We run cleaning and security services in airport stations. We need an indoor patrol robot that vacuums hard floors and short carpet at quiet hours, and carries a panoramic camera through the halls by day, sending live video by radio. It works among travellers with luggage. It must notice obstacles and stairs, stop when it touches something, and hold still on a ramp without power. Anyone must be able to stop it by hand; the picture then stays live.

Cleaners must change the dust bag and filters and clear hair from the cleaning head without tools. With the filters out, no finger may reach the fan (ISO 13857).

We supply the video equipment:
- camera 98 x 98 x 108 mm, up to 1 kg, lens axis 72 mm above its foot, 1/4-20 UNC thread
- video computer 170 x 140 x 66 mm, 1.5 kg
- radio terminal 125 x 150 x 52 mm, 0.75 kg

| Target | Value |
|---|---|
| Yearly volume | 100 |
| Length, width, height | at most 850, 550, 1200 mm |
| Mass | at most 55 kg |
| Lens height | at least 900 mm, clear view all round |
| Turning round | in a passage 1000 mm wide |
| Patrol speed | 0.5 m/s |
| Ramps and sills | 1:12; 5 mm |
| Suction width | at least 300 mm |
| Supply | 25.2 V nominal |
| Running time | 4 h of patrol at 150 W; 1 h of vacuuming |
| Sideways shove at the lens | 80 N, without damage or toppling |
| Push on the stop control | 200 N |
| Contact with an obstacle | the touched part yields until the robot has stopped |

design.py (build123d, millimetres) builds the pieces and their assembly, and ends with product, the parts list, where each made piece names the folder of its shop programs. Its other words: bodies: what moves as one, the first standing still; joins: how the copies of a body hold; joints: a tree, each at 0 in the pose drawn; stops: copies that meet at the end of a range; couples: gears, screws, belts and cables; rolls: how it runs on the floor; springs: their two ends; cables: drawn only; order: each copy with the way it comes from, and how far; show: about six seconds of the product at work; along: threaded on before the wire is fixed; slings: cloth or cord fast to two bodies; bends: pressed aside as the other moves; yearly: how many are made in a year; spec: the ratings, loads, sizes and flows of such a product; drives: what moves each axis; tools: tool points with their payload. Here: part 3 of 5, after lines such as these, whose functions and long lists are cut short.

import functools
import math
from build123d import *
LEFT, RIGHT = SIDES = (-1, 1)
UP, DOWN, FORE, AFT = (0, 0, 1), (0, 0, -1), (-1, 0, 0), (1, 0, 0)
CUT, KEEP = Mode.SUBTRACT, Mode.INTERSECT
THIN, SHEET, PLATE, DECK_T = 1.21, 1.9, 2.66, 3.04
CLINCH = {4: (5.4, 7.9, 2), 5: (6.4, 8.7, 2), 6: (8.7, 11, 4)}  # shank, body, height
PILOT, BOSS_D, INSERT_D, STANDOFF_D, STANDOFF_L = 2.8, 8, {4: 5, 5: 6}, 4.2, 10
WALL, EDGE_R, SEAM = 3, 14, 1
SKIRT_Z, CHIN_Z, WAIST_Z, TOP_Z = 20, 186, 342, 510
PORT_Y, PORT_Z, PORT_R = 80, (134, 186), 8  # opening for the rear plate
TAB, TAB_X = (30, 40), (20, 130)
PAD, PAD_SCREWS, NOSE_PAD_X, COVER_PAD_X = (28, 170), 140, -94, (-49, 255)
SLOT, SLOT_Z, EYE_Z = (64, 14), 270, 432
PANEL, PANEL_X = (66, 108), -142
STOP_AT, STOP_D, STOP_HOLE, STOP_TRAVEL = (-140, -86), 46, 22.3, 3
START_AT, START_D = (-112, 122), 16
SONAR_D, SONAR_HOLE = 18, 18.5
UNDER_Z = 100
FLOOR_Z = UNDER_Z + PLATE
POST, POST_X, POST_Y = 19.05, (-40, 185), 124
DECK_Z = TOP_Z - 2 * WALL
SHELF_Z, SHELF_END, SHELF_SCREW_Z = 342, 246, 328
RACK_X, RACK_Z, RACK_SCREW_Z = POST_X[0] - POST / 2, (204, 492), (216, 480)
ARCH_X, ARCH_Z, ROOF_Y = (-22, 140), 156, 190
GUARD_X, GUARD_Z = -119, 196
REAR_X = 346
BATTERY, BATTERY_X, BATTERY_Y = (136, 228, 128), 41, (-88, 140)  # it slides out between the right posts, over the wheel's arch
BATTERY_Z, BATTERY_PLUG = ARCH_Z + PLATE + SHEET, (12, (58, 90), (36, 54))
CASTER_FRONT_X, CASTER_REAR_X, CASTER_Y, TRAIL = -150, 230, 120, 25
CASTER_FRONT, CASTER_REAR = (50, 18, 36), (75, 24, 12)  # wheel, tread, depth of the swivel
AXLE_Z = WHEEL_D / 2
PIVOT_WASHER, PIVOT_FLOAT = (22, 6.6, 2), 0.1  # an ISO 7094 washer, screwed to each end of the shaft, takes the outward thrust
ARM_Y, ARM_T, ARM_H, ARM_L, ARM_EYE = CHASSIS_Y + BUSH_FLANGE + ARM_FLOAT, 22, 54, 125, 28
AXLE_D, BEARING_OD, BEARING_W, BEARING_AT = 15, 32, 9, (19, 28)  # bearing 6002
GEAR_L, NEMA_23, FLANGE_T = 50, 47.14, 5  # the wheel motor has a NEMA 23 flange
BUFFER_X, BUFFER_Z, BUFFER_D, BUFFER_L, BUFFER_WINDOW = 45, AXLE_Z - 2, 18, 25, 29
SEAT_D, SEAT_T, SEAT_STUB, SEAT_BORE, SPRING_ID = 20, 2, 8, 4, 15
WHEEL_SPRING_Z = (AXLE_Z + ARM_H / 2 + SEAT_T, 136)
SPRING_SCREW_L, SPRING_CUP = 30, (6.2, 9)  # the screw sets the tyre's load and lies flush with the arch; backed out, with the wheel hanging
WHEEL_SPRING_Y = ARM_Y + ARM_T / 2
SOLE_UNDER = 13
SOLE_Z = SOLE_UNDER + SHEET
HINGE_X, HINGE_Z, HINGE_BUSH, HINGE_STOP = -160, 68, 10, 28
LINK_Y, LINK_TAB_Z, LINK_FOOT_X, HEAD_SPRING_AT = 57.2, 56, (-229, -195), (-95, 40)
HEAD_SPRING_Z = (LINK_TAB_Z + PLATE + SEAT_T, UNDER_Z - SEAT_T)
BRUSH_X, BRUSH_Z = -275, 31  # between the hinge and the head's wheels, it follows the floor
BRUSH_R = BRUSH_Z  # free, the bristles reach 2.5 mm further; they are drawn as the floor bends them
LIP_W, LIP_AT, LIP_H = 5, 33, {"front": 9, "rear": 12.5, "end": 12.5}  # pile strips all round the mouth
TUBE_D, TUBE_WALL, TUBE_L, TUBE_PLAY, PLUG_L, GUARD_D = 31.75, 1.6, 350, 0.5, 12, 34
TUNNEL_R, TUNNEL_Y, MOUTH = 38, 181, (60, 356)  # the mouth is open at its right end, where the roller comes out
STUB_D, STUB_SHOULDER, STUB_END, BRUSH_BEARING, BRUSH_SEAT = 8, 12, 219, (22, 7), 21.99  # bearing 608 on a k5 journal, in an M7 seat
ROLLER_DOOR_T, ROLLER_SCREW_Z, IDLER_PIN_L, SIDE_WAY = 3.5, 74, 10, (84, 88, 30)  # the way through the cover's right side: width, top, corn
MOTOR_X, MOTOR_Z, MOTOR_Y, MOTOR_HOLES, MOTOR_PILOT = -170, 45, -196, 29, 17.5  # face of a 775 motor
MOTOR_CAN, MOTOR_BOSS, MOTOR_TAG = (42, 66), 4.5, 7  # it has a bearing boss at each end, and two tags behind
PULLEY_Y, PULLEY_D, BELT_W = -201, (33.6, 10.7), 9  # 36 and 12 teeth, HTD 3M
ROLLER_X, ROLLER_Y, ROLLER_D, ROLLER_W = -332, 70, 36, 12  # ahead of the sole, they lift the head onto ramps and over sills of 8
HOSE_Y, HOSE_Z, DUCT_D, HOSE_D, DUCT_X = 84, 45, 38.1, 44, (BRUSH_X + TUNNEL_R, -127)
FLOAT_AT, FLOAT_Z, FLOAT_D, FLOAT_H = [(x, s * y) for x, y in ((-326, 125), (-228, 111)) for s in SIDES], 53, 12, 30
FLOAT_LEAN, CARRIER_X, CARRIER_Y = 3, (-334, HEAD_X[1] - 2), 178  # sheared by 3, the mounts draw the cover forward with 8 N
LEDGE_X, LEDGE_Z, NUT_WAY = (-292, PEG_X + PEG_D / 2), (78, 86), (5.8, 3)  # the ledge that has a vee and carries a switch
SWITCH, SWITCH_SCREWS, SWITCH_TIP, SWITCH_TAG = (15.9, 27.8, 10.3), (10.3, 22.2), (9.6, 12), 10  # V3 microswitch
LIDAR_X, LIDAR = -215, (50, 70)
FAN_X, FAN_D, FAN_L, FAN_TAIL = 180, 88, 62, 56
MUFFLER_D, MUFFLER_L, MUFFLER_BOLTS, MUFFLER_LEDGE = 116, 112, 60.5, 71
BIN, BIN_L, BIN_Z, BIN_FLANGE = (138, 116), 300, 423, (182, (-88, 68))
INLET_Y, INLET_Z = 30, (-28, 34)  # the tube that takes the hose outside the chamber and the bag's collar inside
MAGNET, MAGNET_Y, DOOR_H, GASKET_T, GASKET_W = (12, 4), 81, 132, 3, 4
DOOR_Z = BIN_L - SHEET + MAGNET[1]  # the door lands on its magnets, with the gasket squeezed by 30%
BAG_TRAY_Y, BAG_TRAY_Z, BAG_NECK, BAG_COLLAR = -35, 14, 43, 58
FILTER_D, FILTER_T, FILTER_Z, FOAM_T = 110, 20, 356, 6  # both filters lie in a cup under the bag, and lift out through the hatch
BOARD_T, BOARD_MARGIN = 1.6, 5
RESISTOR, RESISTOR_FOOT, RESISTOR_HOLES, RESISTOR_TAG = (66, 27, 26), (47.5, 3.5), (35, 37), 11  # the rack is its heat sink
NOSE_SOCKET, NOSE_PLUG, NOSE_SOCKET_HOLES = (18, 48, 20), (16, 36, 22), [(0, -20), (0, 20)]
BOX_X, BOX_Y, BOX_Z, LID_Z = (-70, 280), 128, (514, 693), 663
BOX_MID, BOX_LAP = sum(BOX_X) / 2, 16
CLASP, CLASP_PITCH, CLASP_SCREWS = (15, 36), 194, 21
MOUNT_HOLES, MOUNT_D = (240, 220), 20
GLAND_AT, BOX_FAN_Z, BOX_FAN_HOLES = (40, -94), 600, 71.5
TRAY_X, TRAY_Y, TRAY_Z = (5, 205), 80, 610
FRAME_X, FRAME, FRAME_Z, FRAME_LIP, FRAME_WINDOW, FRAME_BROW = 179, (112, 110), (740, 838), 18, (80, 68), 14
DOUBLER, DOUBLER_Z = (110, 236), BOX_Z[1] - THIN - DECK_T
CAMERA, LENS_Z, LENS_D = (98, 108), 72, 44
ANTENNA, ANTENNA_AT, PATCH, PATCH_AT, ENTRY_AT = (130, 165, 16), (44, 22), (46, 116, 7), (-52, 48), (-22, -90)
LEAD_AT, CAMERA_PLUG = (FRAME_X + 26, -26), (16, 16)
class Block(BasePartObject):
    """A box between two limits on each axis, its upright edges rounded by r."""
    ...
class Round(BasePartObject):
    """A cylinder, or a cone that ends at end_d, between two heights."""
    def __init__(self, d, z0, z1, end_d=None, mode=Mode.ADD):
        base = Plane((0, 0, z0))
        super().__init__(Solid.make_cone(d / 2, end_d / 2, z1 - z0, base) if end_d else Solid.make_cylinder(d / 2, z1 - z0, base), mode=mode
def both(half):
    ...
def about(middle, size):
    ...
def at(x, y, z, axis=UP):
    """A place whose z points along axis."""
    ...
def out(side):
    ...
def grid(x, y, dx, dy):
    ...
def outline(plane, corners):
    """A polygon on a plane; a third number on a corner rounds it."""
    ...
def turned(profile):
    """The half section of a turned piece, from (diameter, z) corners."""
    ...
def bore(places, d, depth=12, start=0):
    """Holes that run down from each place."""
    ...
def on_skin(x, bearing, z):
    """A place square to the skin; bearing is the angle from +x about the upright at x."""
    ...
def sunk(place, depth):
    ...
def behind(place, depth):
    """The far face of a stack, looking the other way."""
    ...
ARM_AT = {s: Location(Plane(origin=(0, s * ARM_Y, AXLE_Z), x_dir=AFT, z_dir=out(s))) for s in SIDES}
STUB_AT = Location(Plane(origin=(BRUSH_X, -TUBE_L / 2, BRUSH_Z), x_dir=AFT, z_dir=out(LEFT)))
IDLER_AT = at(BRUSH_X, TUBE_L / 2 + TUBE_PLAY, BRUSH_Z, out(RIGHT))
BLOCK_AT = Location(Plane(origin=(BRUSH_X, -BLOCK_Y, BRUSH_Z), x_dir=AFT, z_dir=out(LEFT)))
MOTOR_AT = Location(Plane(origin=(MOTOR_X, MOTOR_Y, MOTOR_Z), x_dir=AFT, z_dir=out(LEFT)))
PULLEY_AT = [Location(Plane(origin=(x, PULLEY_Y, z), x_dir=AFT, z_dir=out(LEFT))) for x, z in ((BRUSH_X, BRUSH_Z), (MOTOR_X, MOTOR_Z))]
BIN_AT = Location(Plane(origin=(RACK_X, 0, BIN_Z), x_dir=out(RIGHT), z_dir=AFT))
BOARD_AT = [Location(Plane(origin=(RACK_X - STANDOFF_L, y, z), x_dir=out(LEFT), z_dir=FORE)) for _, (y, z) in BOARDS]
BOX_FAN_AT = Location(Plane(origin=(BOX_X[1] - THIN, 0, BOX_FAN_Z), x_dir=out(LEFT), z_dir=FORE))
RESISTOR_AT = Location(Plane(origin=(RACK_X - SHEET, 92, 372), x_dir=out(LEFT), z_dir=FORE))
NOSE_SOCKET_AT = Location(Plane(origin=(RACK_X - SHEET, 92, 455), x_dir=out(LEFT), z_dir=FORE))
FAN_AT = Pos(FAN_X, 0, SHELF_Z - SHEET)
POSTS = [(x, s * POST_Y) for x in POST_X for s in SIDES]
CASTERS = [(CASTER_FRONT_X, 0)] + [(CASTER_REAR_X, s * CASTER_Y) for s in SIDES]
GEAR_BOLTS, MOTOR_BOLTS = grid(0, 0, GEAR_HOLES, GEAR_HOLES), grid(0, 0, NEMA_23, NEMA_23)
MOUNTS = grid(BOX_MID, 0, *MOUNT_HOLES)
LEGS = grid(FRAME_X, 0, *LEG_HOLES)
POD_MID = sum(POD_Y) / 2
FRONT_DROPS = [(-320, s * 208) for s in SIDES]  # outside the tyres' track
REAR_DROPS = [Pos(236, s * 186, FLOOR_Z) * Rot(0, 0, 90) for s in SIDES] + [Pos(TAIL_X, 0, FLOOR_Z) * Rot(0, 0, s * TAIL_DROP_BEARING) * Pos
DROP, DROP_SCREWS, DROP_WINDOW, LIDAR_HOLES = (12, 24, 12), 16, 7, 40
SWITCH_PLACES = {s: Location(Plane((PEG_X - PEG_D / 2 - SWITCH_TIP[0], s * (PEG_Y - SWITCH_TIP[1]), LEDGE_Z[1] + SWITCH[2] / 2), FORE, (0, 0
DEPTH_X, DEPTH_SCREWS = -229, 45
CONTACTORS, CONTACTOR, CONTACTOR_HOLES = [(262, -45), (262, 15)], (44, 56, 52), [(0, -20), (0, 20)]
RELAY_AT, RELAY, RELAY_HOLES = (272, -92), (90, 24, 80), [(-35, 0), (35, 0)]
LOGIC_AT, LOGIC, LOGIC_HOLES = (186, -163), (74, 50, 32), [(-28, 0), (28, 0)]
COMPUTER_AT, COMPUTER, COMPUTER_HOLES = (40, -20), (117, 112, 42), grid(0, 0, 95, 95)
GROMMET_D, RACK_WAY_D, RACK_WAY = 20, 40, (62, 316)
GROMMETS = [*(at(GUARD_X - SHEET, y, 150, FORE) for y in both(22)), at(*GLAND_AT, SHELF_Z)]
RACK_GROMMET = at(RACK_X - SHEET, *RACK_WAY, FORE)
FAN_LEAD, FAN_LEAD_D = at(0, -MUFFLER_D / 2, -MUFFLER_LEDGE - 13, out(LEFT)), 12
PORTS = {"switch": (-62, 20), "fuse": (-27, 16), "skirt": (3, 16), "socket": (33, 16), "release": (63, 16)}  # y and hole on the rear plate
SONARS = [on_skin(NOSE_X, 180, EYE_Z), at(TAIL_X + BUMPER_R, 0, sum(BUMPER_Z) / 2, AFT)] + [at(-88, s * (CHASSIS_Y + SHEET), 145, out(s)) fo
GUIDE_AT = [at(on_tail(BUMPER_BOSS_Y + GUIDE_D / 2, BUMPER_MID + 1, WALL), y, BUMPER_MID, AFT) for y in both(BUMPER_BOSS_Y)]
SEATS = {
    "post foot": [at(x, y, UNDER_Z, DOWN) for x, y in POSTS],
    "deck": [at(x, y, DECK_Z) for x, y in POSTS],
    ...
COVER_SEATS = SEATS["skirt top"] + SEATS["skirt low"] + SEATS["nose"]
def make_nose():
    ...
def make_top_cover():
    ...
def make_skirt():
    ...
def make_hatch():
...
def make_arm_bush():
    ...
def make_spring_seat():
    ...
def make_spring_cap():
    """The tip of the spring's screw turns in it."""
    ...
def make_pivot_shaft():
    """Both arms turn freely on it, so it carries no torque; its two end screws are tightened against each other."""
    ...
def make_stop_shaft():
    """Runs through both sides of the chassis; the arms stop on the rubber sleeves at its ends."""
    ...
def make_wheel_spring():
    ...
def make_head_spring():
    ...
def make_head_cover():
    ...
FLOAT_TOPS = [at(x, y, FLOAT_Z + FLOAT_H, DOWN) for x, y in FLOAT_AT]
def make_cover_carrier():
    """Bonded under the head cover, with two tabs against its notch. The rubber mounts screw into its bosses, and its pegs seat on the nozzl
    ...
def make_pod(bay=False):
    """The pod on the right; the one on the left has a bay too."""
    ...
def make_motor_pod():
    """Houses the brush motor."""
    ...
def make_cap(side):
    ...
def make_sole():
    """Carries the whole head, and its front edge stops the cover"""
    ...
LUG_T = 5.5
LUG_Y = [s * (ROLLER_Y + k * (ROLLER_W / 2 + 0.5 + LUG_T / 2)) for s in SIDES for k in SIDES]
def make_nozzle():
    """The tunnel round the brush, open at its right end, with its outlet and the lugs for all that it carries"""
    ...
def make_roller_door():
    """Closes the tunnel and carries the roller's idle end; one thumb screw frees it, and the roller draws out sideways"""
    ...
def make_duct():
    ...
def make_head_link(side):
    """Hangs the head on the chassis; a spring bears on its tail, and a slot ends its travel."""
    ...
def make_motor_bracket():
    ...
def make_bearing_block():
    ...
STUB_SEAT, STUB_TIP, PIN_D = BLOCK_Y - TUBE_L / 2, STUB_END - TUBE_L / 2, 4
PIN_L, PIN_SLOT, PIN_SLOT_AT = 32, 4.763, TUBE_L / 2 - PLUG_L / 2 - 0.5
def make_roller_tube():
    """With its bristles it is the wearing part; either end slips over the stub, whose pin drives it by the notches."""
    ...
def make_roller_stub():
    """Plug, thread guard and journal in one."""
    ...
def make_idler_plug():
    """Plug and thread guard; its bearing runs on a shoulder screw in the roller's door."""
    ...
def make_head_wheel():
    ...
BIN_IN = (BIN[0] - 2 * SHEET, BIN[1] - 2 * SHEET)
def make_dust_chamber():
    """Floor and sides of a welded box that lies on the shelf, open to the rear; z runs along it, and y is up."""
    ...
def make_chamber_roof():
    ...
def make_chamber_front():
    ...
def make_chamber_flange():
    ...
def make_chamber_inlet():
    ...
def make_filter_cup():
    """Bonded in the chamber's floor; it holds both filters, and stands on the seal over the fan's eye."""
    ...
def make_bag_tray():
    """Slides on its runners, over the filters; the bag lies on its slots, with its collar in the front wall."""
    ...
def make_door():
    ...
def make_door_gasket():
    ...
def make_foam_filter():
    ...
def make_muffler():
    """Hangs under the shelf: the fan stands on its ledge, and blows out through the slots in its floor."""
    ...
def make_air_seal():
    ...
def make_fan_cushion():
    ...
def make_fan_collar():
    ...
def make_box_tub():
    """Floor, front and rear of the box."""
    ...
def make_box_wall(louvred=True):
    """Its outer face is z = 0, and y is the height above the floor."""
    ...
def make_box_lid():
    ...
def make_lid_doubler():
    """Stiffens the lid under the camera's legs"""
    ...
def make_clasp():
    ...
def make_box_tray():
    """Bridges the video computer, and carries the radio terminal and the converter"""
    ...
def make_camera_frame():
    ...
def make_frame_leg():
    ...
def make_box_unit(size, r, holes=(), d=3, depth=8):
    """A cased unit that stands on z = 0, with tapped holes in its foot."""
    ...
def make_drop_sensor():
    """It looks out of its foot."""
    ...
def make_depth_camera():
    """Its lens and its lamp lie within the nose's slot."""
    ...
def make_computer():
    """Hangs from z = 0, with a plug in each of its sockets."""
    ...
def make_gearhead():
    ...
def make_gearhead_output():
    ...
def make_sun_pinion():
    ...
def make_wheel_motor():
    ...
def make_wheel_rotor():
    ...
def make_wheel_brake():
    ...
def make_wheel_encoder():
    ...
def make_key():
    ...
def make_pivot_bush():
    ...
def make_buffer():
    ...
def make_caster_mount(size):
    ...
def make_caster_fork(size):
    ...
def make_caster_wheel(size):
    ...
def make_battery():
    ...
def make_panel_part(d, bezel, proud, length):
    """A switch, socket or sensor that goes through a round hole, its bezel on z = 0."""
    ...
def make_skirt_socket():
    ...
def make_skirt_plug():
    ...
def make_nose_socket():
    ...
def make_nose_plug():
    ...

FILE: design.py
def make_brake_resistor():
    with BuildPart() as resistor:
        add(make_box_unit(RESISTOR, 1))
        Block(about(0, RESISTOR[0]), about(0, RESISTOR_FOOT[0]), (0, RESISTOR_FOOT[1]), r=1)
        with Locations(at(0, 0, RESISTOR[2] / 2, AFT)):
            Round(4, *both(RESISTOR[0] / 2 + RESISTOR_TAG))
        bore([Pos(x, y, RESISTOR_FOOT[1]) for x, y in grid(0, 0, *RESISTOR_HOLES)], 4.4)
    return resistor.part


def make_stop_switch():
    with BuildPart() as switch:
        add(make_panel_part(22, 30, 3, 42))
        Round(12.1, -12, 3, mode=CUT)
    return switch.part


def make_stop_button():
    with BuildPart() as button:
        Round(STOP_D, 3.5, 14)
        fillet(button.edges().group_by(Axis.Z)[-1], 5)
        Round(32, 3.5, 3 + STOP_TRAVEL, mode=CUT)
        Round(12, -8, 8)
    return button.part


def make_touch_panel():
    with BuildPart() as panel:
        Block(about(0, PANEL[0] + 8), about(0, PANEL[1] + 8), (0, 1), r=8)
        Block(about(0, PANEL[0] - 0.6), about(0, PANEL[1] - 0.6), (-14, 0), r=5)
    return panel.part


def make_lidar():
    """Hangs head down from its foot at z = 0."""
    with BuildPart() as lidar:
        Block(about(0, LIDAR[0]), about(0, LIDAR[0]), (-35, 0), r=4)
        Round(LIDAR[0] - 6, -LIDAR[1], -35, end_d=LIDAR[0] - 2)
        bore([Pos(x, y) for x, y in grid(0, 0, LIDAR_HOLES, LIDAR_HOLES)], 3, depth=8)
    return lidar.part


def make_bumper_switch():
    with BuildPart() as switch:
        Block(*[about(0, size) for size in SWITCH], r=1)
        extrude(outline(Plane.XY, [(-7.5, -12), (-8.8, -12), (-9.7, 15), (-9.2, 15), (-8.35, -10.5), (-7.5, -10.5)]), 2.15, both=True)  # lever, as the peg holds it
        for x in both(3):
            Block(about(x, 0.5), (0, SWITCH[1] / 2 + SWITCH_TAG), both(2.4))
        Block((0, SWITCH[0] / 2 + 3), about(0, 0.5), both(2.4))
        bore([Pos(k * SWITCH_SCREWS[0] / 2, k * SWITCH_SCREWS[1] / 2, SWITCH[2] / 2) for k in SIDES], 3.1)
    return switch.part


def make_brush_motor():
    with BuildPart() as motor:
        Round(MOTOR_CAN[0], -MOTOR_CAN[1], 0)
        chamfer(motor.edges().group_by(Axis.Z)[0], 2)
        Round(MOTOR_PILOT, -MOTOR_CAN[1] - MOTOR_BOSS, MOTOR_BOSS)
        for y in about(0, MOTOR_HOLES):
            Block(both(2.4), about(y, 0.5), (-MOTOR_CAN[1] - MOTOR_TAG, -MOTOR_CAN[1]))
        Round(5.1, -60, MOTOR_BOSS, mode=CUT)
        Round(26, -54, -10, mode=CUT)
        bore([Pos(0, y) for y in about(0, MOTOR_HOLES)], 4, depth=6)
    return motor.part


def make_brush_rotor():
    with BuildPart() as rotor:
        Round(5, -59, 21.5)
        Round(25, -53.9, -10.1)
        Block(both(3), (2, 3), (5, 21.5), mode=CUT)  # flat for the set screw
    return rotor.part


def make_pulley(d, hub, hole):
    with BuildPart() as pulley:
        Round(hub, 0, 6)
        Round(d, 6, 18)
        for z in (6, 17):
            Round(d + 4.4, z, z + 1)
        Round(hole, 0, 18, mode=CUT)
        bore([at(0, hub / 2, 3, out(RIGHT))], 3, depth=hub / 2)
    return pulley.part


def make_belt():
    def loop(grow):
        (a, b), (ra, rb) = (Vector(BRUSH_X, BRUSH_Z), Vector(MOTOR_X, MOTOR_Z)), (d / 2 + grow for d in PULLEY_D)
        way, angle = (b - a).normalized(), math.degrees(math.acos((ra - rb) / (b - a).length))
        upper, lower = (way.rotate(Axis.Z, s * angle) for s in (1, -1))
        with BuildSketch(Plane.XZ.offset(7.5 - PULLEY_Y)) as section:
            with BuildLine():
                ThreePointArc(a + upper * ra, a - way * ra, a + lower * ra)
                ThreePointArc(b + upper * rb, b + way * rb, b + lower * rb)
                for run in (upper, lower):
                    Line(a + run * ra, b + run * rb)
            make_face()
        return section.sketch

    with BuildPart() as belt:
        extrude(loop(1.6), BELT_W, dir=out(LEFT))
        extrude(loop(0), BELT_W, dir=out(LEFT), mode=CUT)
    return belt.part


def make_bristles():
    """One turn of strip brush round the roller."""
    length, half = TUBE_L - 2 * PLUG_L - 4, 2
    with BuildSketch(Plane.XY.offset(-length / 2)) as section:
        Circle(BRUSH_R)
        Circle(TUBE_D / 2, mode=CUT)
        Rectangle(2 * BRUSH_R, 2 * half, align=(Align.MIN, Align.CENTER), mode=KEEP)
    return Solid.extrude_linear_with_rotation(section.sketch.face(), (0, 0, 0), (0, 0, length), 360)


def make_floor_lip(end):
    plan = (2 * LIP_AT + LIP_W, LIP_W) if end == "end" else (LIP_W, MOUTH[1])
    return make_box_unit((*plan, LIP_H[end]), 0)


def make_hose():
    """Its tight lower bend is the elbow cuff; cuffs and wire are drawn as one plain tube"""
    bend, rise, cuff = 35, 230, DUCT_X[1] - 22
    upright, end = DUCT_X[1] + 2 + bend, RACK_X + INLET_Z[0] - 2
    lead, bow = 80, (upright - 100, HOSE_Y + 25, rise + 100)  # the free length bows forward into the nose, so that it does not kink
    with BuildPart() as hose:
        with BuildLine() as way:
            low = Line((cuff, HOSE_Y, HOSE_Z), (upright - bend, HOSE_Y, HOSE_Z))
            turn = TangentArc(low @ 1, (upright, HOSE_Y, HOSE_Z + bend), tangent=AFT)
            Line(turn @ 1, (upright, HOSE_Y, rise))
            Bezier((upright, HOSE_Y, rise), (upright, HOSE_Y, rise + lead), bow, (end - lead, INLET_Y, BIN_Z), (end, INLET_Y, BIN_Z))
            Line((end, INLET_Y, BIN_Z), (RACK_X - 4, INLET_Y, BIN_Z))
        with BuildSketch(Plane(low @ 0, z_dir=AFT)):
            Circle(HOSE_D / 2)
            Circle(DUCT_D / 2 - 0.3, mode=CUT)
        sweep(path=way.line)
    return hose.part


def make_dust_bag():
    """Its collar has a groove for the tray's wall, and a rubber lip with a lead-in for the inlet."""
    ys, zs, lip = (BAG_TRAY_Y + SHEET, BIN_IN[1] / 2 - 4), (BAG_TRAY_Z + 12, BIN_L - 15), DUCT_D - 0.9
    with BuildPart() as bag:
        with Locations((INLET_Y, 0)):
            Round(BAG_NECK, BAG_TRAY_Z - 1, zs[0] + 1)
            for z in (BAG_TRAY_Z - 2.2, BAG_TRAY_Z + SHEET + 0.2):
                Round(BAG_COLLAR, z, z + 2)
        for inset, mode in ((0, Mode.ADD), (1.5, CUT)):
            Block(about(0, BIN_IN[0] - 10 - 2 * inset), (ys[0] + inset, ys[1] - inset), (zs[0] + inset, zs[1] - inset), r=12 - inset, mode=mode)
        with Locations((INLET_Y, 0)):
            Round(lip, BAG_TRAY_Z - 3, zs[0] + 2, mode=CUT)
            Round(lip + 6, BAG_TRAY_Z - 2.2, BAG_TRAY_Z + 0.8, end_d=lip, mode=CUT)
    return bag.part


FAN_TOP = -5.5


def make_fan():
    low = FAN_TOP - FAN_L
    with BuildPart() as fan:
        Round(FAN_D, low, FAN_TOP)
        Round(FAN_TAIL, low - 30, low)
        Round(FAN_D - 6, FAN_TOP - 24, FAN_TOP - 3, mode=CUT)
        Round(36, FAN_TOP - 3, FAN_TOP, mode=CUT)
        Round(6.1, low, FAN_TOP - 24, mode=CUT)
        with PolarLocations(21, 6):
            Round(10, low - 30, FAN_TOP - 24, mode=CUT)
    return fan.part


def make_impeller():
    with BuildPart() as impeller:
        Round(6, FAN_TOP - FAN_L + 2, FAN_TOP - 10)
        Round(68, FAN_TOP - 20, FAN_TOP - 18)
        with PolarLocations(0, 9):
            Block((14, 32), (6, 7.5), (FAN_TOP - 18, FAN_TOP - 6))
    return impeller.part


def make_fine_filter():
    with BuildPart() as pleats:
        Round(FILTER_D + 0.4, 0, FILTER_T)
    return pleats.part


def make_box_fan():
    with BuildPart() as fan:
        Block(both(40), both(40), (0, 25), r=4)
        Round(76, 0, 25, mode=CUT)
        Round(30, 0, 3)
        with PolarLocations(0, 4):
            Block((10, 39), both(2), (0, 3))
        Round(3.1, 0, 3, mode=CUT)
        bore([Pos(x, y, 25) for x, y in grid(0, 0, BOX_FAN_HOLES, BOX_FAN_HOLES)], 4.3, depth=25)
    return fan.part


def make_box_fan_rotor():
    with BuildPart() as rotor:
        Round(30, 3.1, 23)
        Round(3, 0.5, 4)
        with PolarLocations(24, 7):
            with Locations((0, 0, 14)):
                Box(22, 20, 1.2, rotation=(35, 0, 0))
    return rotor.part


def make_isolator():
    with BuildPart() as mount:
        Round(MOUNT_D, 0, BOX_Z[0] - DECK_Z)
        Round(6, -10, BOX_Z[0] - DECK_Z + 10)
    return mount.part


def make_float_mount():
    """The rubber of a mount, which shears as the cover gives; it is drawn rigid, leaning as it is fitted, and its stud's plate slides on it"""
    with BuildPart() as mount:
        add(Solid.extrude(Face(Wire.make_circle(FLOAT_D / 2)), (FLOAT_LEAN, 0, FLOAT_H - 1)))
        Round(4, 0, 6, mode=CUT)
    return mount.part


def make_float_stud():
    with BuildPart() as stud:
        Round(FLOAT_D, FLOAT_H - 1, FLOAT_H)
        Round(4, FLOAT_H, FLOAT_H + 8)
    return stud.part


def make_gland():
    with BuildPart() as gland:
        Round(20, -9, 0)
        with BuildSketch():
            RegularPolygon(12, 6, major_radius=False)
        extrude(amount=5)
        Round(24, 5, 24)
        Round(13, -9, 24, mode=CUT)
    return gland.part


def make_cable_entry():
    with BuildPart() as entry:
        Block(both(12), both(8), (0, 13), r=3)
        fillet(entry.edges().group_by(Axis.Z)[-1], 2.5)
        Round(12.4, -THIN, 0)
        Round(11, -4, -THIN, end_d=14)
    return entry.part


def make_antenna(size):
    with BuildPart() as antenna:
        Block(about(0, size[0]), about(0, size[1]), (0, size[2]), r=8)
        fillet(antenna.edges().group_by(Axis.Z)[-1], size[2] / 3)
    return antenna.part


def make_camera():
    side, height = CAMERA
    with BuildPart() as camera:
        with BuildSketch():
            RectangleRounded(side - 4, side - 4, 30)
        extrude(amount=height, taper=-1.5)
        fillet(camera.edges().group_by(Axis.Z)[-1], 22)
        fillet(camera.edges().group_by(Axis.Z)[0], 6)
        with PolarLocations(0, 4):
            with Locations(at(0, 0, LENS_Z, AFT)):
                Round(LENS_D + 10, 30, side / 2 + 8, end_d=LENS_D)
        with Locations((LEAD_AT[0] - FRAME_X, LEAD_AT[1])):
            Round(CAMERA_PLUG[0], -CAMERA_PLUG[1], 0)  # locking plug with its cord grip; it also clocks the camera
        bore([at(0, 0, 0, DOWN)], 6.35, depth=9)  # 1/4-20 UNC
    return camera.part


def make_lens():
    with BuildPart() as lens:
        with BuildSketch(Plane.XZ):
            with BuildLine():
                dome = TangentArc((0, 8), (LENS_D / 2 - 3, 0), tangent=(1, 0))
                Polyline(dome @ 1, (0, 0), dome @ 0)
            make_face()
        revolve(axis=Axis.Z)
    return lens.part


# ---------------------------------------------------------------- Standard parts

PITCH = {3: 0.5, 4: 0.7, 5: 0.8, 6: 1, 10: 1.5}
BUTTON_HEAD = {3: (5.7, 1.65, 2), 4: (7.6, 2.2, 2.5), 5: (9.5, 2.75, 3), 6: (10.5, 3.3, 4), 6.35: (11.1, 3.4, 4)}  # diameter, height, key
PAN_HEAD = {3.5: (6.6, 2.9)}
SHOULDER = {8: (13, 5.5, 4, 6, 11)}  # head, its height, key, thread, its length


def socket(key, top, depth):
    with BuildSketch(Plane.XY.offset(top - depth)) as hexagon:
        RegularPolygon(key / 2, 6, major_radius=False)
    return hexagon.sketch


def make_button_screw(d, length):
    head, high, key = BUTTON_HEAD[d]
    with BuildPart() as screw:
        revolve(turned([(0, -length), (d, -length), (d, 0), (head, 0), (head, 0.2 * high), (0.85 * head, 0.55 * high), (0.45 * head, high), (0, high)]), Axis.Z)
        extrude(socket(key, high, 0.6 * high), high, mode=CUT)
    return screw.part


def make_cap_screw(d, length):
    with BuildPart() as screw:
        Round(d, -length, 0)
        Round(1.5 * d + 1, 0, d)
        extrude(socket(d - 1, d, d / 2), d, mode=CUT)
    return screw.part


def make_tapping_screw(d, length):
    head, high = PAN_HEAD[d]
    with BuildPart() as screw:
        revolve(turned([(0, -length), (0.2 * d, -length), (d, 0.8 * d - length), (d, 0), (head, 0), (head, 0.6 * high), (0.68 * head, high), (0, high)]), Axis.Z)
        with PolarLocations(0, 2, angular_range=180):
            Block(both(head / 4), both(0.35), (high / 2, high), mode=CUT)
    return screw.part


def make_set_screw(d, length):
    with BuildPart() as screw:
        Round(d, -length, 0)
        extrude(socket(d / 2, 0, 1.5), 2, mode=CUT)
    return screw.part


def make_shoulder_screw(d, length):
    head, high, key, tip, reach = SHOULDER[d]
    with BuildPart() as screw:
        Round(head, 0, high)
        Round(d, -length, 0)
        Round(tip, -length - reach, -length)
        extrude(socket(key, high, 0.55 * high), high, mode=CUT)
    return screw.part


def make_thumb_screw():
    with BuildPart() as screw:
        Round(5, -14, 0)
        Round(10, 0, 7)
        Round(20, 7, 12)
    return screw.part


def make_nut(d, flats, high, collar=0):
    with BuildPart() as nut:
        extrude(socket(flats, 0, 0), high)
        if collar:
            Round(flats - 0.7, high, high + collar)
        Round(d, 0, high + collar, mode=CUT)
    return nut.part


def make_clinch_nut(d):
    shank, body, high = CLINCH[d]
    with BuildPart() as nut:
        Round(body, 0, high)
        Round(shank, -0.9, 0)
        Round(d, -0.9, high, mode=CUT)
    return nut.part


def make_insert(d, length):
    with BuildPart() as insert:
        Round(INSERT_D[d], -length, 0)
        Round(d, -length, 0, mode=CUT)
    return insert.part


CLIP_Z = 2 * (LUG_Y[-1] - ROLLER_Y) + LUG_T + 0.1


def make_pin(d, length):
    with BuildPart() as pin:
        Round(d, 0, length)
    return pin.part


def make_clevis_pin():
    with BuildPart() as pin:
        Round(8, -1.5, 0)
        Round(5, 0, 27)
        Round(5, CLIP_Z, CLIP_Z + 0.75, mode=CUT)
        Round(4, CLIP_Z, CLIP_Z + 0.75)
    return pin.part


def make_e_clip():
    with BuildPart() as clip:
        add(make_ring(9, 4, 0.7))
        Block(both(1.7), (0, 5), (0, 0.7), mode=CUT)
    return clip.part


def make_hose_clip():
    with BuildPart() as clip:
        Round(HOSE_D + 1.2, *both(4.5))
        Block((HOSE_D / 2, HOSE_D / 2 + 9), both(10), both(5.5), r=2)
        Round(HOSE_D - 0.2, *both(6), mode=CUT)
    return clip.part


def make_grommet(d, t=SHEET):
    with BuildPart() as grommet:
        add(make_turned([(d + 3, 2), (d + 5, 0), (d + 0.8, 0), (d + 0.8, -t), (d + 2.5, -t), (d + 0.5, -t - 2)], d - 4))
    return grommet.part


def make_oval_grommet():
    with BuildPart() as grommet:
        for grow, z, high, mode in ((0.8, -PLATE, PLATE, Mode.ADD), (5, 0, 2, Mode.ADD), (2.5, -PLATE - 2, 2, Mode.ADD), (-4, -PLATE - 2, PLATE + 4, CUT)):
            with BuildSketch(Plane.XY.offset(z)):
                SlotOverall(HARNESS_WAY[0] + grow, HARNESS_WAY[1] + grow, rotation=90)
            extrude(amount=high, mode=mode)
    return grommet.part


def make_hinge_bush():
    with BuildPart() as bush:
        Round(15, -1, 0)
        Round(HINGE_BUSH + 0.06, 0, 4.5)
        Round(8.06, -1, 4.5, mode=CUT)
    return bush.part


def thread(d, start, end, male=False, pitch=None, xy=((0, 0),)):
    return [{"male": male, "d": d, "pitch": pitch or PITCH[d], "from": [x, y, start], "to": [x, y, end]} for x, y in xy]


# Which screw each set takes; machine screws are bought with a locking patch (DIN 267-28), unless a lock nut holds them
SCREWS = {
    "Screw M3x6": ["rear drop", "lidar front", "depth", "front drop", "computer", "board", "nose socket"],
    "Screw M3x10": ["lidar rear"],
    "Screw M3x20": ["switch"],
    "Screw M4x6": ["tray", "video", "terminal", "converter", "brush motor", "clasp low", "clasp top", "front clasp low", "front clasp top", "motor bracket", "bin"],
    "Screw M4x8": ["pan", "rear plate", "contactor", "relay", "logic", "link", "block", "float", "nozzle", "leg top", "door", "resistor"],
    "Screw M4x12": ["skirt top", "skirt low", "nose", "leg foot", "left motor", "right motor"],
    "Screw M4x16": ["nose top", "cover"],  # long enough for a top that forms as thick as its sheet
    "Screw M4x35": ["box fan"],
    "Screw M5x8": ["arch", "guard", "tongue", "battery", "clamp"],
    "Screw M5x10": ["gate"],
    "Screw M5x12": ["post foot", "deck", "rack"],
    "Screw M6x10": ["left hub", "right hub"],
    "Cap screw M5x25": ["shelf", "left gearhead", "right gearhead"],
    "Tapping screw 3.5x13": ["pod", "left cap", "right cap", "muffler", "bumper"],
    "Roller set screw": ["roller pulley"],
    "Motor set screw": ["motor pulley"],
    "Shoulder screw": ["hinge"],
    "Idler screw": ["idler"],
    "Spring screw": ["spring"],
    "Pivot screw, thread lock": ["pivot"],
    "Thumb screw": ["roller door"],
    "Tripod screw": ["camera"],
    "Isolator": ["mount"],
}
# Which nut lies behind each set, and how far
NUTS = {
    "Clinch nut M4": {"pan": SHEET + PLATE, "rear plate": SHEET + PLATE, "skirt low": 2 * WALL + PLATE, "skirt top": 2 * WALL + PLATE, "nose": 2 * WALL + PLATE, "cover": 2 * WALL + DECK_T,
                      "nose top": 2 * WALL + DECK_T, "link": SHEET + PLATE, "motor bracket": 2 * SHEET, "tray": THIN + SHEET, "clasp low": 2 * THIN, "clasp top": 2 * THIN, "bin": 2 * SHEET,
                      "front clasp low": 2 * THIN, "front clasp top": 2 * THIN, "resistor": RESISTOR_FOOT[1] + SHEET},
    "Clinch nut M5": {"arch": 2 * PLATE, "guard": SHEET + PLATE, "tongue": SHEET + PLATE, "battery": SHEET + PLATE, "clamp": 2 * SHEET, "gate": SHEET + 2 * PLATE, "shelf": POST + SHEET},
    "Clinch nut M6": {"mount": DECK_T, "spring": SEATS["spring"][0].position.Z - ARCH_Z},
    "Standoff": {"board": BOARD_T + STANDOFF_L},
}


def screw_places(kind):
    return [place for name in SCREWS[kind] for place in SEATS[name]]


def nut_places(kind):
    seat = sunk if kind == "Standoff" else behind
    return [seat(place, depth) for name, depth in NUTS[kind].items() for place in SEATS[name]]


def listed(table, name):
    """The copies that belong to one set."""
    kind = next(k for k, sets in table.items() if name in sets)
    before = sum(len(SEATS[s]) for s in list(table[kind])[: list(table[kind]).index(name)])
    return [f"{kind}-{before + k + 1}" for k in range(len(SEATS[name]))]


def screws(*names):
    return [copy for name in names for copy in listed(SCREWS, name)]


def nuts(*names):
    return [copy for name in names for copy in listed(NUTS, name)]


def copies(piece, *numbers):
    return [f"{piece}-{n}" for n in (numbers if len(numbers) > 1 else range(1, numbers[0] + 1))]


TAB_AT = [sunk(on_skin(x, 90 * s, WAIST_Z), 2 * WALL) for s in SIDES for x in TAB_X]
LEAD_Z = BOX_Z[1] + 3
PIN_AT = [Location(Plane((ROLLER_X, s * (LUG_Y[2] - LUG_T / 2), ROLLER_D / 2), (s, 0, 0), out(s))) for s in SIDES]
BRUSH_BEARING_AT = [BLOCK_AT * Pos(0, 0, BRUSH_BEARING[1]), BLOCK_AT, sunk(SEATS["idler"][0], BRUSH_BEARING[1])]
HOSE_CLIPS = [Location(Plane((DUCT_X[1] - 11, HOSE_Y, HOSE_Z), out(RIGHT), AFT)), BIN_AT * Pos(INLET_Y, 0, -18)]
VIDEO_HOLES, TERMINAL_HOLES, CONVERTER_HOLES = grid(0, 0, 100, 100), grid(0, 0, 75, 75), [(0, -40), (0, 40)]
DROP_HOLES, DEPTH_HOLES = [(0, y) for y in about(0, DROP_SCREWS)], [(0, y) for y in about(0, DEPTH_SCREWS)]
PORT_AT = {name: Location(Plane((REAR_X, y, sum(PORT_Z) / 2), DOWN, AFT)) for name, (y, _) in PORTS.items()}
NOSE_PLUG_AT = NOSE_SOCKET_AT * Pos(0, 0, NOSE_SOCKET[2])

if __name__ == "__main__":
    screw = {kind: make_button_screw(int(kind[7]), int(kind[9:])) for kind in SCREWS if kind.startswith("Screw")}
    clinch = {d: make_clinch_nut(d) for d in CLINCH}
    post, seat, bush, leg, clasp, tab, pad = make_post(), make_spring_seat(), make_arm_bush(), make_frame_leg(), make_clasp(), make_cover_tab(), make_screw_pad()
    arm, axle, hub, tyre, sleeve, spacer = make_wheel_arm(), make_axle(), make_hub(), make_tyre(), make_bearing_sleeve(), make_hub_spacer()
    cap_screw, tapping, shoulder = make_cap_screw(5, 25), make_tapping_screw(3.5, 13), make_shoulder_screw(8, 6)
    standoff, sonar, drop = make_ring(STANDOFF_D, 3, STANDOFF_L), make_panel_part(SONAR_D, 22, 1.5, 20), make_drop_sensor()
    assembly = Compound(children=[
        Location() * make_chassis(),  # Chassis-1
        Location() * make_nose(),  # Nose-1
        Location() * make_top_cover(),  # Top cover-1
        Location() * make_skirt(),  # Skirt-1
        Location() * make_hatch(),  # Hatch-1
        Location() * make_hatch_lug(),  # Hatch lug-1
        Location() * make_rear_bumper(),  # Rear bumper-1
        *[place * make_bumper_guide() for place in GUIDE_AT],  # Bumper guide
        *[place * make_bumper_spring() for place in GUIDE_AT],  # Bumper spring
        Location() * make_ribbon_switch(),  # Ribbon switch-1
        *[Pos(x, 0, DECK_Z) * make_cover_pad() for x in (NOSE_PAD_X, *COVER_PAD_X)],  # Cover pad
        *[sunk(place, 2 * WALL) * pad for place in COVER_SEATS],  # Screw pad
        *[sunk(place, WALL) * pad for place in SEATS["bumper"]],  # Screw pad
        *[place * tab for place in TAB_AT],  # Cover tab
        Location() * make_label(),  # Rating plate-1
        Location() * make_window(),  # Sensor window-1
        Pos(PANEL_X, 0, TOP_Z) * make_touch_panel(),  # Touch panel-1
        Pos(*STOP_AT, TOP_Z) * make_stop_switch(),  # Stop switch-1
        Pos(*STOP_AT, TOP_Z) * make_stop_button(),  # Stop button-1
        at(*STOP_AT, TOP_Z - WALL, DOWN) * make_nut(22, 26, 5),  # Stop nut-1
        Pos(*START_AT, TOP_Z) * make_panel_part(START_D, 19, 1.5, 28),  # Start button-1
        *[place * sonar for place in SONARS],  # Sonar
        *[Pos(x, y, FLOOR_Z) * post for x, y in POSTS],  # Post
        Location() * make_arch(LEFT),  # Left arch-1
        Location() * make_arch(RIGHT),  # Right arch-1
        Location() * make_front_guard(),  # Front guard-1
        Location() * make_depth_bracket(),  # Depth bracket-1
        Pos(LIDAR_X, 0, GUARD_Z) * make_lidar(),  # Laser scanner-1
        Location(Plane((DEPTH_X, 0, SLOT_Z), UP, FORE)) * make_depth_camera(),  # Depth camera-1
        Location() * make_belly_pan(),  # Belly pan-1
        Location() * make_battery_tray(),  # Battery tray-1
        Pos(BATTERY_X, sum(BATTERY_Y) / 2, BATTERY_Z) * make_battery(),  # Battery-1

        Location() * make_battery_clamp(),  # Battery clamp-1
        Location() * make_battery_gate(),  # Battery gate-1
        Location() * make_rear_plate(),  # Rear plate-1
        PORT_AT["switch"] * make_panel_part(20, 30, 12, 36),  # Main switch-1
        PORT_AT["fuse"] * make_panel_part(16, 20, 9, 40),  # Fuse holder-1
        PORT_AT["socket"] * make_panel_part(16, 20, 6, 22),  # Charging socket-1
        PORT_AT["release"] * make_panel_part(16, 19, 8, 34),  # Brake release-1
        PORT_AT["skirt"] * make_skirt_socket(),  # Skirt socket-1
        PORT_AT["skirt"] * make_skirt_plug(),  # Skirt plug-1
        behind(PORT_AT["skirt"], SHEET) * make_nut(16, 19, 3),  # Socket nut-1
        behind(PORT_AT["switch"], SHEET) * make_nut(20, 30, 10),  # Nut M20-1
        at(*GLAND_AT, BOX_Z[0] + THIN) * make_nut(20, 26, 6),  # Gland nut-1
        *[behind(PORT_AT[name], SHEET) * make_nut(16, 24, 8) for name in ("fuse", "socket", "release")],  # Nut M16
        at(*START_AT, TOP_Z - WALL, DOWN) * make_nut(16, 24, 8),  # Nut M16-4
        *[Pos(x, y, FLOOR_Z) * make_box_unit(CONTACTOR, 4, CONTACTOR_HOLES, 4) for x, y in CONTACTORS],  # Safety contactor
        Pos(*RELAY_AT, FLOOR_Z) * make_box_unit(RELAY, 2, RELAY_HOLES, 4),  # Safety relay-1
        Pos(*LOGIC_AT, FLOOR_Z) * make_box_unit(LOGIC, 3, LOGIC_HOLES, 4),  # Logic converter-1
        *[place * drop for place in REAR_DROPS],  # Drop sensor
        *[Pos(x, y, SOLE_Z) * drop for x, y in FRONT_DROPS],  # Drop sensor
        Location() * make_shelf(),  # Shelf-1
        Pos(*COMPUTER_AT, SHELF_Z - SHEET) * make_computer(),  # Navigation computer-1
        Location() * make_board_rack(),  # Board rack-1
        BOARD_AT[0] * make_power_board(),  # Power board-1
        *[place * make_drive_board() for place in BOARD_AT[1:3]],  # Drive board
        BOARD_AT[3] * make_control_board(),  # Control board-1
        RESISTOR_AT * make_brake_resistor(),  # Brake resistor-1
        NOSE_SOCKET_AT * make_nose_socket(),  # Nose socket-1
        NOSE_PLUG_AT * make_nose_plug(),  # Nose plug-1
        Location() * make_deck(),  # Deck plate-1
        *[place * make_grommet(GROMMET_D) for place in GROMMETS],  # Grommet
        RACK_GROMMET * make_grommet(RACK_WAY_D),  # Rack grommet-1
        Pos(HARNESS_X, 0, FLOOR_Z) * make_oval_grommet(),  # Oval grommet-1
        # casters
        Pos(*CASTERS[0], UNDER_Z) * make_caster_mount(CASTER_FRONT),  # Front caster mount-1
        Pos(*CASTERS[0], UNDER_Z) * make_caster_fork(CASTER_FRONT),  # Front caster fork-1
        at(CASTER_FRONT_X + TRAIL, 0, CASTER_FRONT[0] / 2, out(RIGHT)) * make_caster_wheel(CASTER_FRONT),  # Front caster wheel-1
        *[Pos(x, y, UNDER_Z) * make_caster_mount(CASTER_REAR) for x, y in CASTERS[1:]],  # Rear caster mount
        *[Pos(x, y, UNDER_Z) * make_caster_fork(CASTER_REAR) for x, y in CASTERS[1:]],  # Rear caster fork
        *[at(x + TRAIL, y, CASTER_REAR[0] / 2, out(RIGHT)) * make_caster_wheel(CASTER_REAR) for x, y in CASTERS[1:]],  # Rear caster wheel
        *[Pos(x, y, FLOOR_Z) * make_nut(10, 16, 8.4, 3) for x, y in CASTERS],  # Lock nut M10
        # drive units
        Location(Plane((ARM_L, 0, AXLE_Z), UP, out(RIGHT))) * make_pivot_shaft(),  # Pivot shaft-1
        *[ARM_AT[s] * Pos(ARM_L, 0, ARM_T) * make_pivot_bush() for s in SIDES],  # Pivot bush
        *[sunk(place, PIVOT_WASHER[2]) * make_ring(*PIVOT_WASHER) for place in SEATS["pivot"]],  # Pivot washer
        at(BUFFER_X, 0, BUFFER_Z, out(RIGHT)) * make_stop_shaft(),  # Stop shaft-1
        *[place * make_buffer() for place in SHAFT_HOLES],  # Buffer
        *[ARM_AT[s] * arm for s in SIDES],  # Wheel arm
        *[behind(place, 0) * bush for place in PIVOT_HOLES],  # Arm bush
        *[ARM_AT[s] * Pos(0, 0, z) * make_ring(BEARING_OD, 20.5, BEARING_W) for s in SIDES for z in BEARING_AT],  # Axle bearing outer
        *[ARM_AT[s] * Pos(0, 0, z) * make_ring(20.4, AXLE_D, BEARING_W) for s in SIDES for z in BEARING_AT],  # Axle bearing inner
        *[ARM_AT[s] * Pos(0, 0, BEARING_AT[0] - SLEEVE[2]) * sleeve for s in SIDES],  # Bearing sleeve
        *[ARM_AT[s] * axle for s in SIDES],  # Axle
        *[ARM_AT[s] * make_key() for s in SIDES],  # Key
        *[ARM_AT[s] * Pos(0, 0, SEAT_DEPTH) * spacer for s in SIDES],  # Hub spacer
        *[ARM_AT[s] * hub for s in SIDES],  # Hub
        *[ARM_AT[s] * tyre for s in SIDES],  # Tyre
        *[sunk(place, 1.6) * make_ring(18, 6.4, 1.6) for place in screw_places("Screw M6x10")],  # Washer
        *[ARM_AT[s] * make_gearhead() for s in SIDES],  # Gearhead
        *[ARM_AT[s] * make_gearhead_output() for s in SIDES],  # Gearhead output
        *[ARM_AT[s] * Pos(0, 0, 3 - GEAR_L) * make_sun_pinion() for s in SIDES],  # Sun pinion
        *[ARM_AT[s] * make_wheel_motor() for s in SIDES],  # Wheel motor
        *[ARM_AT[s] * make_wheel_rotor() for s in SIDES],  # Wheel rotor
        *[ARM_AT[s] * make_wheel_brake() for s in SIDES],  # Wheel brake
        *[ARM_AT[s] * make_wheel_encoder() for s in SIDES],  # Wheel encoder
        *[Pos(0, s * WHEEL_SPRING_Y, WHEEL_SPRING_Z[0]) * make_wheel_spring() for s in SIDES],  # Wheel spring
        *[at(0, s * WHEEL_SPRING_Y, WHEEL_SPRING_Z[0] - SEAT_T) * seat for s in SIDES],  # Spring seat
        *[at(0, s * WHEEL_SPRING_Y, WHEEL_SPRING_Z[1] + SEAT_T, DOWN) * make_spring_cap() for s in SIDES],  # Spring cap
        *[at(0, s * WHEEL_SPRING_Y, ARCH_Z - CLINCH[6][2], DOWN) * make_nut(6, 10, 3) for s in SIDES],  # Nut M6
        *[at(HEAD_SPRING_AT[0], s * HEAD_SPRING_AT[1], HEAD_SPRING_Z[0] - SEAT_T) * seat for s in SIDES],  # Spring seat
        *[at(HEAD_SPRING_AT[0], s * HEAD_SPRING_AT[1], UNDER_Z, DOWN) * seat for s in SIDES],  # Spring seat
        # head
        *[Pos(HEAD_SPRING_AT[0], s * HEAD_SPRING_AT[1], HEAD_SPRING_Z[0]) * make_head_spring() for s in SIDES],  # Head spring
        Location() * make_head_link(LEFT),  # Left head link-1
        Location() * make_head_link(RIGHT),  # Right head link-1
        *[at(HINGE_X, s * LINK_Y, HINGE_Z, out(s)) * make_hinge_bush() for s in SIDES],  # Hinge bush
        *[behind(place, 6 + PLATE) * make_nut(6, 10, 5.2, 1.8) for place in SEATS["hinge"]],  # Lock nut M6
        *[Pos(x, y, BOX_Z[0] + THIN) * make_nut(6, 10, 5.2, 1.8) for x, y in MOUNTS],  # Lock nut M6
        behind(SEATS["idler"][0], IDLER_PIN_L + ROLLER_DOOR_T) * make_nut(6, 10, 5.2, 1.8),  # Lock nut M6-9
        Location() * make_sole(),  # Sole plate-1
        at(BRUSH_X - LIP_AT, 0, SOLE_UNDER, DOWN) * make_floor_lip("front"),  # Front lip-1
        at(BRUSH_X + LIP_AT, 0, SOLE_UNDER, DOWN) * make_floor_lip("rear"),  # Rear lip-1
        *[Pos(BRUSH_X, s * (MOUTH[1] + LIP_W) / 2, SOLE_UNDER - LIP_H["end"]) * make_floor_lip("end") for s in SIDES],  # End lip
        Location() * make_nozzle(),  # Nozzle-1
        at(DUCT_X[0], HOSE_Y, HOSE_Z, AFT) * make_duct(),  # Duct-1
        Location() * make_head_cover(),  # Head cover-1
        Location() * make_cover_carrier(),  # Cover carrier-1
        *[Pos(x - FLOAT_LEAN, y, FLOAT_Z) * make_float_mount() for x, y in FLOAT_AT],  # Cover mount
        *[Pos(x, y, FLOAT_Z) * make_float_stud() for x, y in FLOAT_AT],  # Cover stud
        *[SWITCH_PLACES[s] * make_bumper_switch() for s in SIDES],  # Bumper switch
        *[Location(Plane(sunk(place, SWITCH[2] + NUT_WAY[1]).position, AFT, DOWN)) * make_nut(3, 5.5, 2.4, 1.6) for place in SEATS["switch"]],  # Lock nut M3
        Pos(0, -POD_MID) * make_motor_pod(),  # Motor pod-1
        Pos(0, POD_MID) * make_pod(),  # Pod-1
        Location() * make_cap(LEFT),  # Left cap-1
        Location() * make_cap(RIGHT),  # Right cap-1
        *[at(ROLLER_X, s * ROLLER_Y - ROLLER_W / 2, ROLLER_D / 2, out(RIGHT)) * make_head_wheel() for s in SIDES],  # Head wheel
        *[place * make_clevis_pin() for place in PIN_AT],  # Wheel pin
        *[place * Pos(0, 0, CLIP_Z) * make_e_clip() for place in PIN_AT],  # Wheel clip
        Location(Plane((BRUSH_X, 0, BRUSH_Z), AFT, out(RIGHT))) * make_roller_tube(),  # Roller tube-1
        *[Location(Plane((BRUSH_X, 0, BRUSH_Z), (s, 0, 0), out(RIGHT))) * make_bristles() for s in SIDES],  # Strip brush
        STUB_AT * make_roller_stub(),  # Roller stub-1
        STUB_AT * at(-PIN_L / 2, 0, -PLUG_L / 2, AFT) * make_pin(PIN_D, PIN_L),  # Roller pin-1
        BLOCK_AT * make_bearing_block(),  # Bearing block-1
        IDLER_AT * make_idler_plug(),  # Idler plug-1
        Location() * make_roller_door(),  # Roller door-1
        *[place * make_ring(BRUSH_BEARING[0], 12.6, BRUSH_BEARING[1]) for place in BRUSH_BEARING_AT],  # Brush bearing outer
        *[place * make_ring(12.5, STUB_D, BRUSH_BEARING[1]) for place in BRUSH_BEARING_AT],  # Brush bearing inner
        Location() * make_motor_bracket(),  # Motor bracket-1
        MOTOR_AT * make_brush_motor(),  # Brush motor-1
        MOTOR_AT * make_brush_rotor(),  # Brush rotor-1
        PULLEY_AT[0] * make_pulley(PULLEY_D[0], 18, STUB_D),  # Roller pulley-1
        PULLEY_AT[1] * make_pulley(PULLEY_D[1], 15, 5.02),  # Motor pulley-1
        Location() * make_belt(),  # Belt-1
        # suction system
        Location() * make_hose(),  # Hose-1
        *[place * make_hose_clip() for place in HOSE_CLIPS],  # Hose clip
        BIN_AT * make_dust_chamber(),  # Dust chamber-1
        BIN_AT * Location(Plane((0, BIN_IN[1] / 2, BIN_L / 2), AFT, out(RIGHT))) * make_chamber_roof(),  # Chamber roof-1
        BIN_AT * make_chamber_front(),  # Chamber front-1
        BIN_AT * Pos(0, 0, BIN_L - SHEET) * make_chamber_flange(),  # Chamber flange-1
        BIN_AT * Pos(INLET_Y, 0, INLET_Z[0]) * make_chamber_inlet(),  # Chamber inlet-1
        *[BIN_AT * Pos(x, 0, BIN_L - SHEET) * make_pin(*MAGNET) for x in both(MAGNET_Y)],  # Door magnet
        Pos(FAN_X, 0) * make_filter_cup(),  # Filter cup-1
        Pos(FAN_X, 0, FILTER_Z) * make_fine_filter(),  # Fine filter-1
        Pos(FAN_X, 0, FILTER_Z + FILTER_T) * make_foam_filter(),  # Foam filter-1
        BIN_AT * make_bag_tray(),  # Bag tray-1
        BIN_AT * make_dust_bag(),  # Dust bag-1
        BIN_AT * Pos(0, 0, DOOR_Z - GASKET_T) * make_door_gasket(),  # Door gasket-1
        BIN_AT * Pos(0, 0, DOOR_Z) * make_door(),  # Chamber door-1
        sunk(SEATS["roller door"][0], ROLLER_DOOR_T) * make_insert(5, 8),  # Insert M5-1
        *[sunk(place, 2 * SHEET) * make_insert(4, 6) for place in SEATS["door"]],  # Insert M4
        *[sunk(place, SHEET) * make_insert(4, 6) for place in SEATS["nozzle"]],  # Insert M4
        *[place * make_insert(4, 6) for place in FLOAT_TOPS],  # Insert M4
        Pos(FAN_X, 0, SHELF_Z) * make_air_seal(),  # Air seal-1
        FAN_AT * Rot(180, 0, 0) * make_air_seal(),  # Air seal-2
        FAN_AT * make_muffler(),  # Muffler-1
        FAN_AT * FAN_LEAD * make_grommet(FAN_LEAD_D, WALL),  # Fan grommet-1
        FAN_AT * make_fan(),  # Suction fan-1
        FAN_AT * make_impeller(),  # Impeller-1
        FAN_AT * Pos(0, 0, -MUFFLER_LEDGE) * make_fan_cushion(),  # Fan cushion-1
        FAN_AT * Pos(0, 0, -28) * make_fan_collar(),  # Fan collar-1
        # box and camera
        Location() * make_box_tub(),  # Box tub-1
        *[Location(Plane((BOX_MID, s * BOX_Y, 0), (-s, 0, 0), out(s))) * make_box_wall() for s in SIDES],  # Box wall
        Location() * make_box_lid(),  # Box lid-1
        *[Location(Plane((x, s * BOX_Y, LID_Z), (-s, 0, 0), out(s))) * clasp for s in SIDES for x in about(BOX_MID, CLASP_PITCH)],  # Clasp
        Location(Plane((BOX_X[0], 0, LID_Z), out(LEFT), FORE)) * clasp,  # Clasp-5
        Pos(FRAME_X, 0, DOUBLER_Z) * make_lid_doubler(),  # Lid doubler-1
        Location() * make_box_tray(),  # Box tray-1
        Pos(BOX_MID, 0, BOX_Z[0] + THIN) * make_box_unit((170, 140, 66), 8, VIDEO_HOLES, 4),  # Video computer-1
        Pos(75, 0, TRAY_Z) * make_box_unit((125, 150, 52), 10, TERMINAL_HOLES, 4),  # Radio terminal-1
        Pos(172, 0, TRAY_Z) * make_box_unit((52, 100, 30), 3, CONVERTER_HOLES, 4),  # Box converter-1
        BOX_FAN_AT * make_box_fan(),  # Box fan-1
        BOX_FAN_AT * make_box_fan_rotor(),  # Box fan rotor-1
        *[behind(place, THIN + 25) * make_nut(4, 7, 3.2, 1.8) for place in SEATS["box fan"]],  # Lock nut M4
        at(*GLAND_AT, BOX_Z[0], DOWN) * make_gland(),  # Gland-1
        Pos(*ENTRY_AT, BOX_Z[1]) * make_cable_entry(),  # Cable entry-1
        Pos(*ANTENNA_AT, BOX_Z[1]) * make_antenna(ANTENNA),  # Panel antenna-1
        Pos(*PATCH_AT, BOX_Z[1]) * make_antenna(PATCH),  # Patch antenna-1
        *[Pos(x, y, BOX_Z[1]) * leg for x, y in LEGS],  # Frame leg
        Location() * make_camera_frame(),  # Camera frame-1
        Pos(FRAME_X, 0, FRAME_Z[1]) * make_camera(),  # Camera-1
        *[Pos(FRAME_X, 0, FRAME_Z[1]) * Rot(0, 0, a) * at(CAMERA[0] / 2 + 8, 0, LENS_Z, AFT) * make_lens() for a in range(0, 360, 90)],  # Camera lens
        # fasteners
        *[place * screw["Screw M3x6"] for place in screw_places("Screw M3x6")],  # Screw M3x6
        *[place * screw["Screw M3x10"] for place in screw_places("Screw M3x10")],  # Screw M3x10
        *[place * screw["Screw M3x20"] for place in screw_places("Screw M3x20")],  # Screw M3x20
        *[place * screw["Screw M4x6"] for place in screw_places("Screw M4x6")],  # Screw M4x6
        *[place * screw["Screw M4x8"] for place in screw_places("Screw M4x8")],  # Screw M4x8
        *[place * screw["Screw M4x12"] for place in screw_places("Screw M4x12")],  # Screw M4x12
        *[place * screw["Screw M4x16"] for place in screw_places("Screw M4x16")],  # Screw M4x16
        *[place * screw["Screw M4x35"] for place in screw_places("Screw M4x35")],  # Screw M4x35
        *[place * screw["Screw M5x8"] for place in screw_places("Screw M5x8")],  # Screw M5x8
        *[place * screw["Screw M5x10"] for place in screw_places("Screw M5x10")],  # Screw M5x10
        *[place * screw["Screw M5x12"] for place in screw_places("Screw M5x12")],  # Screw M5x12
        *[place * screw["Screw M6x10"] for place in screw_places("Screw M6x10")],  # Screw M6x10
        *[place * cap_screw for place in screw_places("Cap screw M5x25")],  # Cap screw M5x25
        *[place * tapping for place in screw_places("Tapping screw 3.5x13")],  # Tapping screw 3.5x13
        SEATS["roller pulley"][0] * make_set_screw(3, 6),  # Roller set screw-1
        SEATS["motor pulley"][0] * make_set_screw(3, 5),  # Motor set screw-1
        *[place * shoulder for place in SEATS["hinge"]],  # Shoulder screw
        SEATS["idler"][0] * make_shoulder_screw(STUB_D, IDLER_PIN_L),  # Idler screw-1
        *[place * make_set_screw(6, SPRING_SCREW_L) for place in SEATS["spring"]],  # Spring screw
        *[place * screw["Screw M6x10"] for place in SEATS["pivot"]],  # Pivot screw, thread lock
        SEATS["roller door"][0] * make_thumb_screw(),  # Thumb screw-1
        SEATS["camera"][0] * make_button_screw(6.35, 9.5),  # Tripod screw-1
        *[place * make_isolator() for place in SEATS["mount"]],  # Isolator
        *[place * clinch[4] for place in nut_places("Clinch nut M4")],  # Clinch nut M4
        *[place * clinch[5] for place in nut_places("Clinch nut M5")],  # Clinch nut M5
        *[place * clinch[6] for place in nut_places("Clinch nut M6")],  # Clinch nut M6
        *[place * standoff for place in nut_places("Standoff")],  # Standoff
    ])


# ---------------------------------------------------------------- The product

STEEL, ALU_SHEET, ALU_BAR, ACETAL = "steel DC01", "aluminium 5052-H32", "aluminium 6061-T6", "acetal (POM)"
WHITE, BLACK, WHITE_COAT, BLACK_COAT = "#f1f0ec plastic", "#1c1c1e plastic", "#ecebe6 paint", "#1e1e21 paint"
MADE = {
    ("ABS", WHITE): ["Nose", "Top cover", "Skirt", "Hatch", "Head cover", "Cover pad", "Screw pad", "Cover tab"],
    ("PA12", WHITE): ["Rear bumper", "Left cap", "Right cap", "Hatch lug", "Cover carrier"],
    ("PA12", BLACK): ["Nozzle", "Roller door", "Pod", "Motor pod", "Muffler", "Filter cup", "Bumper guide"],
    ("mild steel S235", BLACK_COAT): ["Chassis", "Left arch", "Right arch", "Battery gate", "Left head link", "Right head link"],
    (STEEL, BLACK_COAT): ["Front guard", "Battery tray", "Battery clamp", "Rear plate", "Motor bracket", "Chamber door"],
    (STEEL, WHITE_COAT): ["Box tub", "Box wall", "Box lid"],
    (ALU_SHEET, "aluminium"): ["Shelf", "Board rack", "Deck plate", "Depth bracket", "Box tray", "Lid doubler", "Dust chamber", "Chamber roof", "Chamber front", "Chamber flange", "Bag tray"],
    (ALU_SHEET, BLACK_COAT): ["Belly pan"],
    (ALU_SHEET, WHITE_COAT): ["Camera frame"],
    (ALU_BAR, WHITE_COAT): ["Frame leg"],
    (ALU_BAR, "aluminium"): ["Post", "Spring cap", "Bearing sleeve", "Bearing block", "Roller tube", "Idler plug", "Duct", "Chamber inlet"],
    (ALU_BAR, "black anodised"): ["Wheel arm", "Hub"],
    ("stainless steel 304", "stainless steel"): ["Sole plate", "Clasp"],
    ("stainless steel 303", "stainless steel"): ["Roller stub", "Stop shaft", "Pivot shaft"],
    ("steel C45", "steel"): ["Axle", "Hub spacer"],
    ("spring steel", "steel"): ["Wheel spring", "Head spring", "Bumper spring"],
    (ACETAL, BLACK): ["Arm bush", "Spring seat", "Head wheel"],
    ("rubber EPDM", "#d9d7d0 rubber"): ["Tyre"],
    ("rubber NR", "black rubber"): ["Fan cushion", "Fan collar"],
    ("foam", "dark grey foam"): ["Air seal", "Door gasket", "Foam filter"],
    ("FR4", "green"): ["Power board", "Drive board", "Control board"],
}


def bought(name, finish, material, grams, threads=None, **more):
    return {"bought": name, "finish": finish, "material": material, "grams": grams, **({"threads": threads} if threads else {}), **more}


GEARBOX, WHEEL_MOTOR = "planetary gearbox 50:1, 52 mm, 10 N m, 12 mm keyed shaft", "brushless motor 24 V 50 W 4000 rpm, with spring brake 0.06 N m 24 V 3 W and 500-line open-collector encoder"
FRONT_CASTER, REAR_CASTER = "swivel castor 50 mm, M10 stem, ball race", "swivel castor 75 mm, M10 stem, ball race"
BRUSH_MOTOR, FAN, BOX_FAN = "brushed DC motor 24 V 50 W 4000 rpm, 42 mm", "brushless suction fan motor 24 V 280 W 28000 rpm 10 kPa, with a driver for up to 30 V and a speed input", "fan 80 x 25 with brushless motor 12 V 2 W"
STOP, PANORAMIC = "emergency stop switch 22 mm, three NC contacts, twist release", "panoramic camera, four lenses, 12 V 15 W"
RUBBER_MOUNT, NOSE_CONNECTOR = "rubber mount 12 x 30, 45 Shore A, M4 male and female", "keyed latching connector, 20 poles, 30 V 3 A, socket with screw feet and plug"
BOUGHT = {
    "Gearhead": bought(GEARBOX, "steel", "steel", 420, thread(5, 0, -10, xy=GEAR_BOLTS) + thread(4, -GEAR_L, 8 - GEAR_L, xy=MOTOR_BOLTS)),
    "Gearhead output": bought(GEARBOX, "steel", "steel", 240),
    "Sun pinion": bought(GEARBOX, "steel", "steel", 8),
    "Wheel motor": bought(WHEEL_MOTOR, BLACK_COAT, "steel", 400),
    "Wheel rotor": bought(WHEEL_MOTOR, "steel", "steel", 130),
    "Wheel brake": bought(WHEEL_MOTOR, "zinc steel", "steel", 200),
    "Wheel encoder": bought(WHEEL_MOTOR, BLACK, "PC", 20),
    "Axle bearing outer": {"bought": "BEARING 6002"},
    "Axle bearing inner": {"bought": "BEARING 6002"},
    "Brush bearing outer": {"bought": "BEARING 608"},
    "Brush bearing inner": {"bought": "BEARING 608"},
    "Key": bought("parallel key DIN 6885 A 5x5x14", "steel", "steel", 3),

    "Pivot bush": bought("flanged plain bearing 5/8 x 3/4 x 7/8 inch, oil-filled SAE 841 bronze", "bronze", "sintered bronze", 17),
    "Pivot washer": bought("extra large washer ISO 7094 M6", "zinc steel", "steel", 5),
    "Washer": bought("large washer ISO 7093 M6", "zinc steel", "steel", 3),
    "Buffer": bought("rubber sleeve 12 x 18 x 25, 70 Shore A", "black rubber", "rubber", 4),
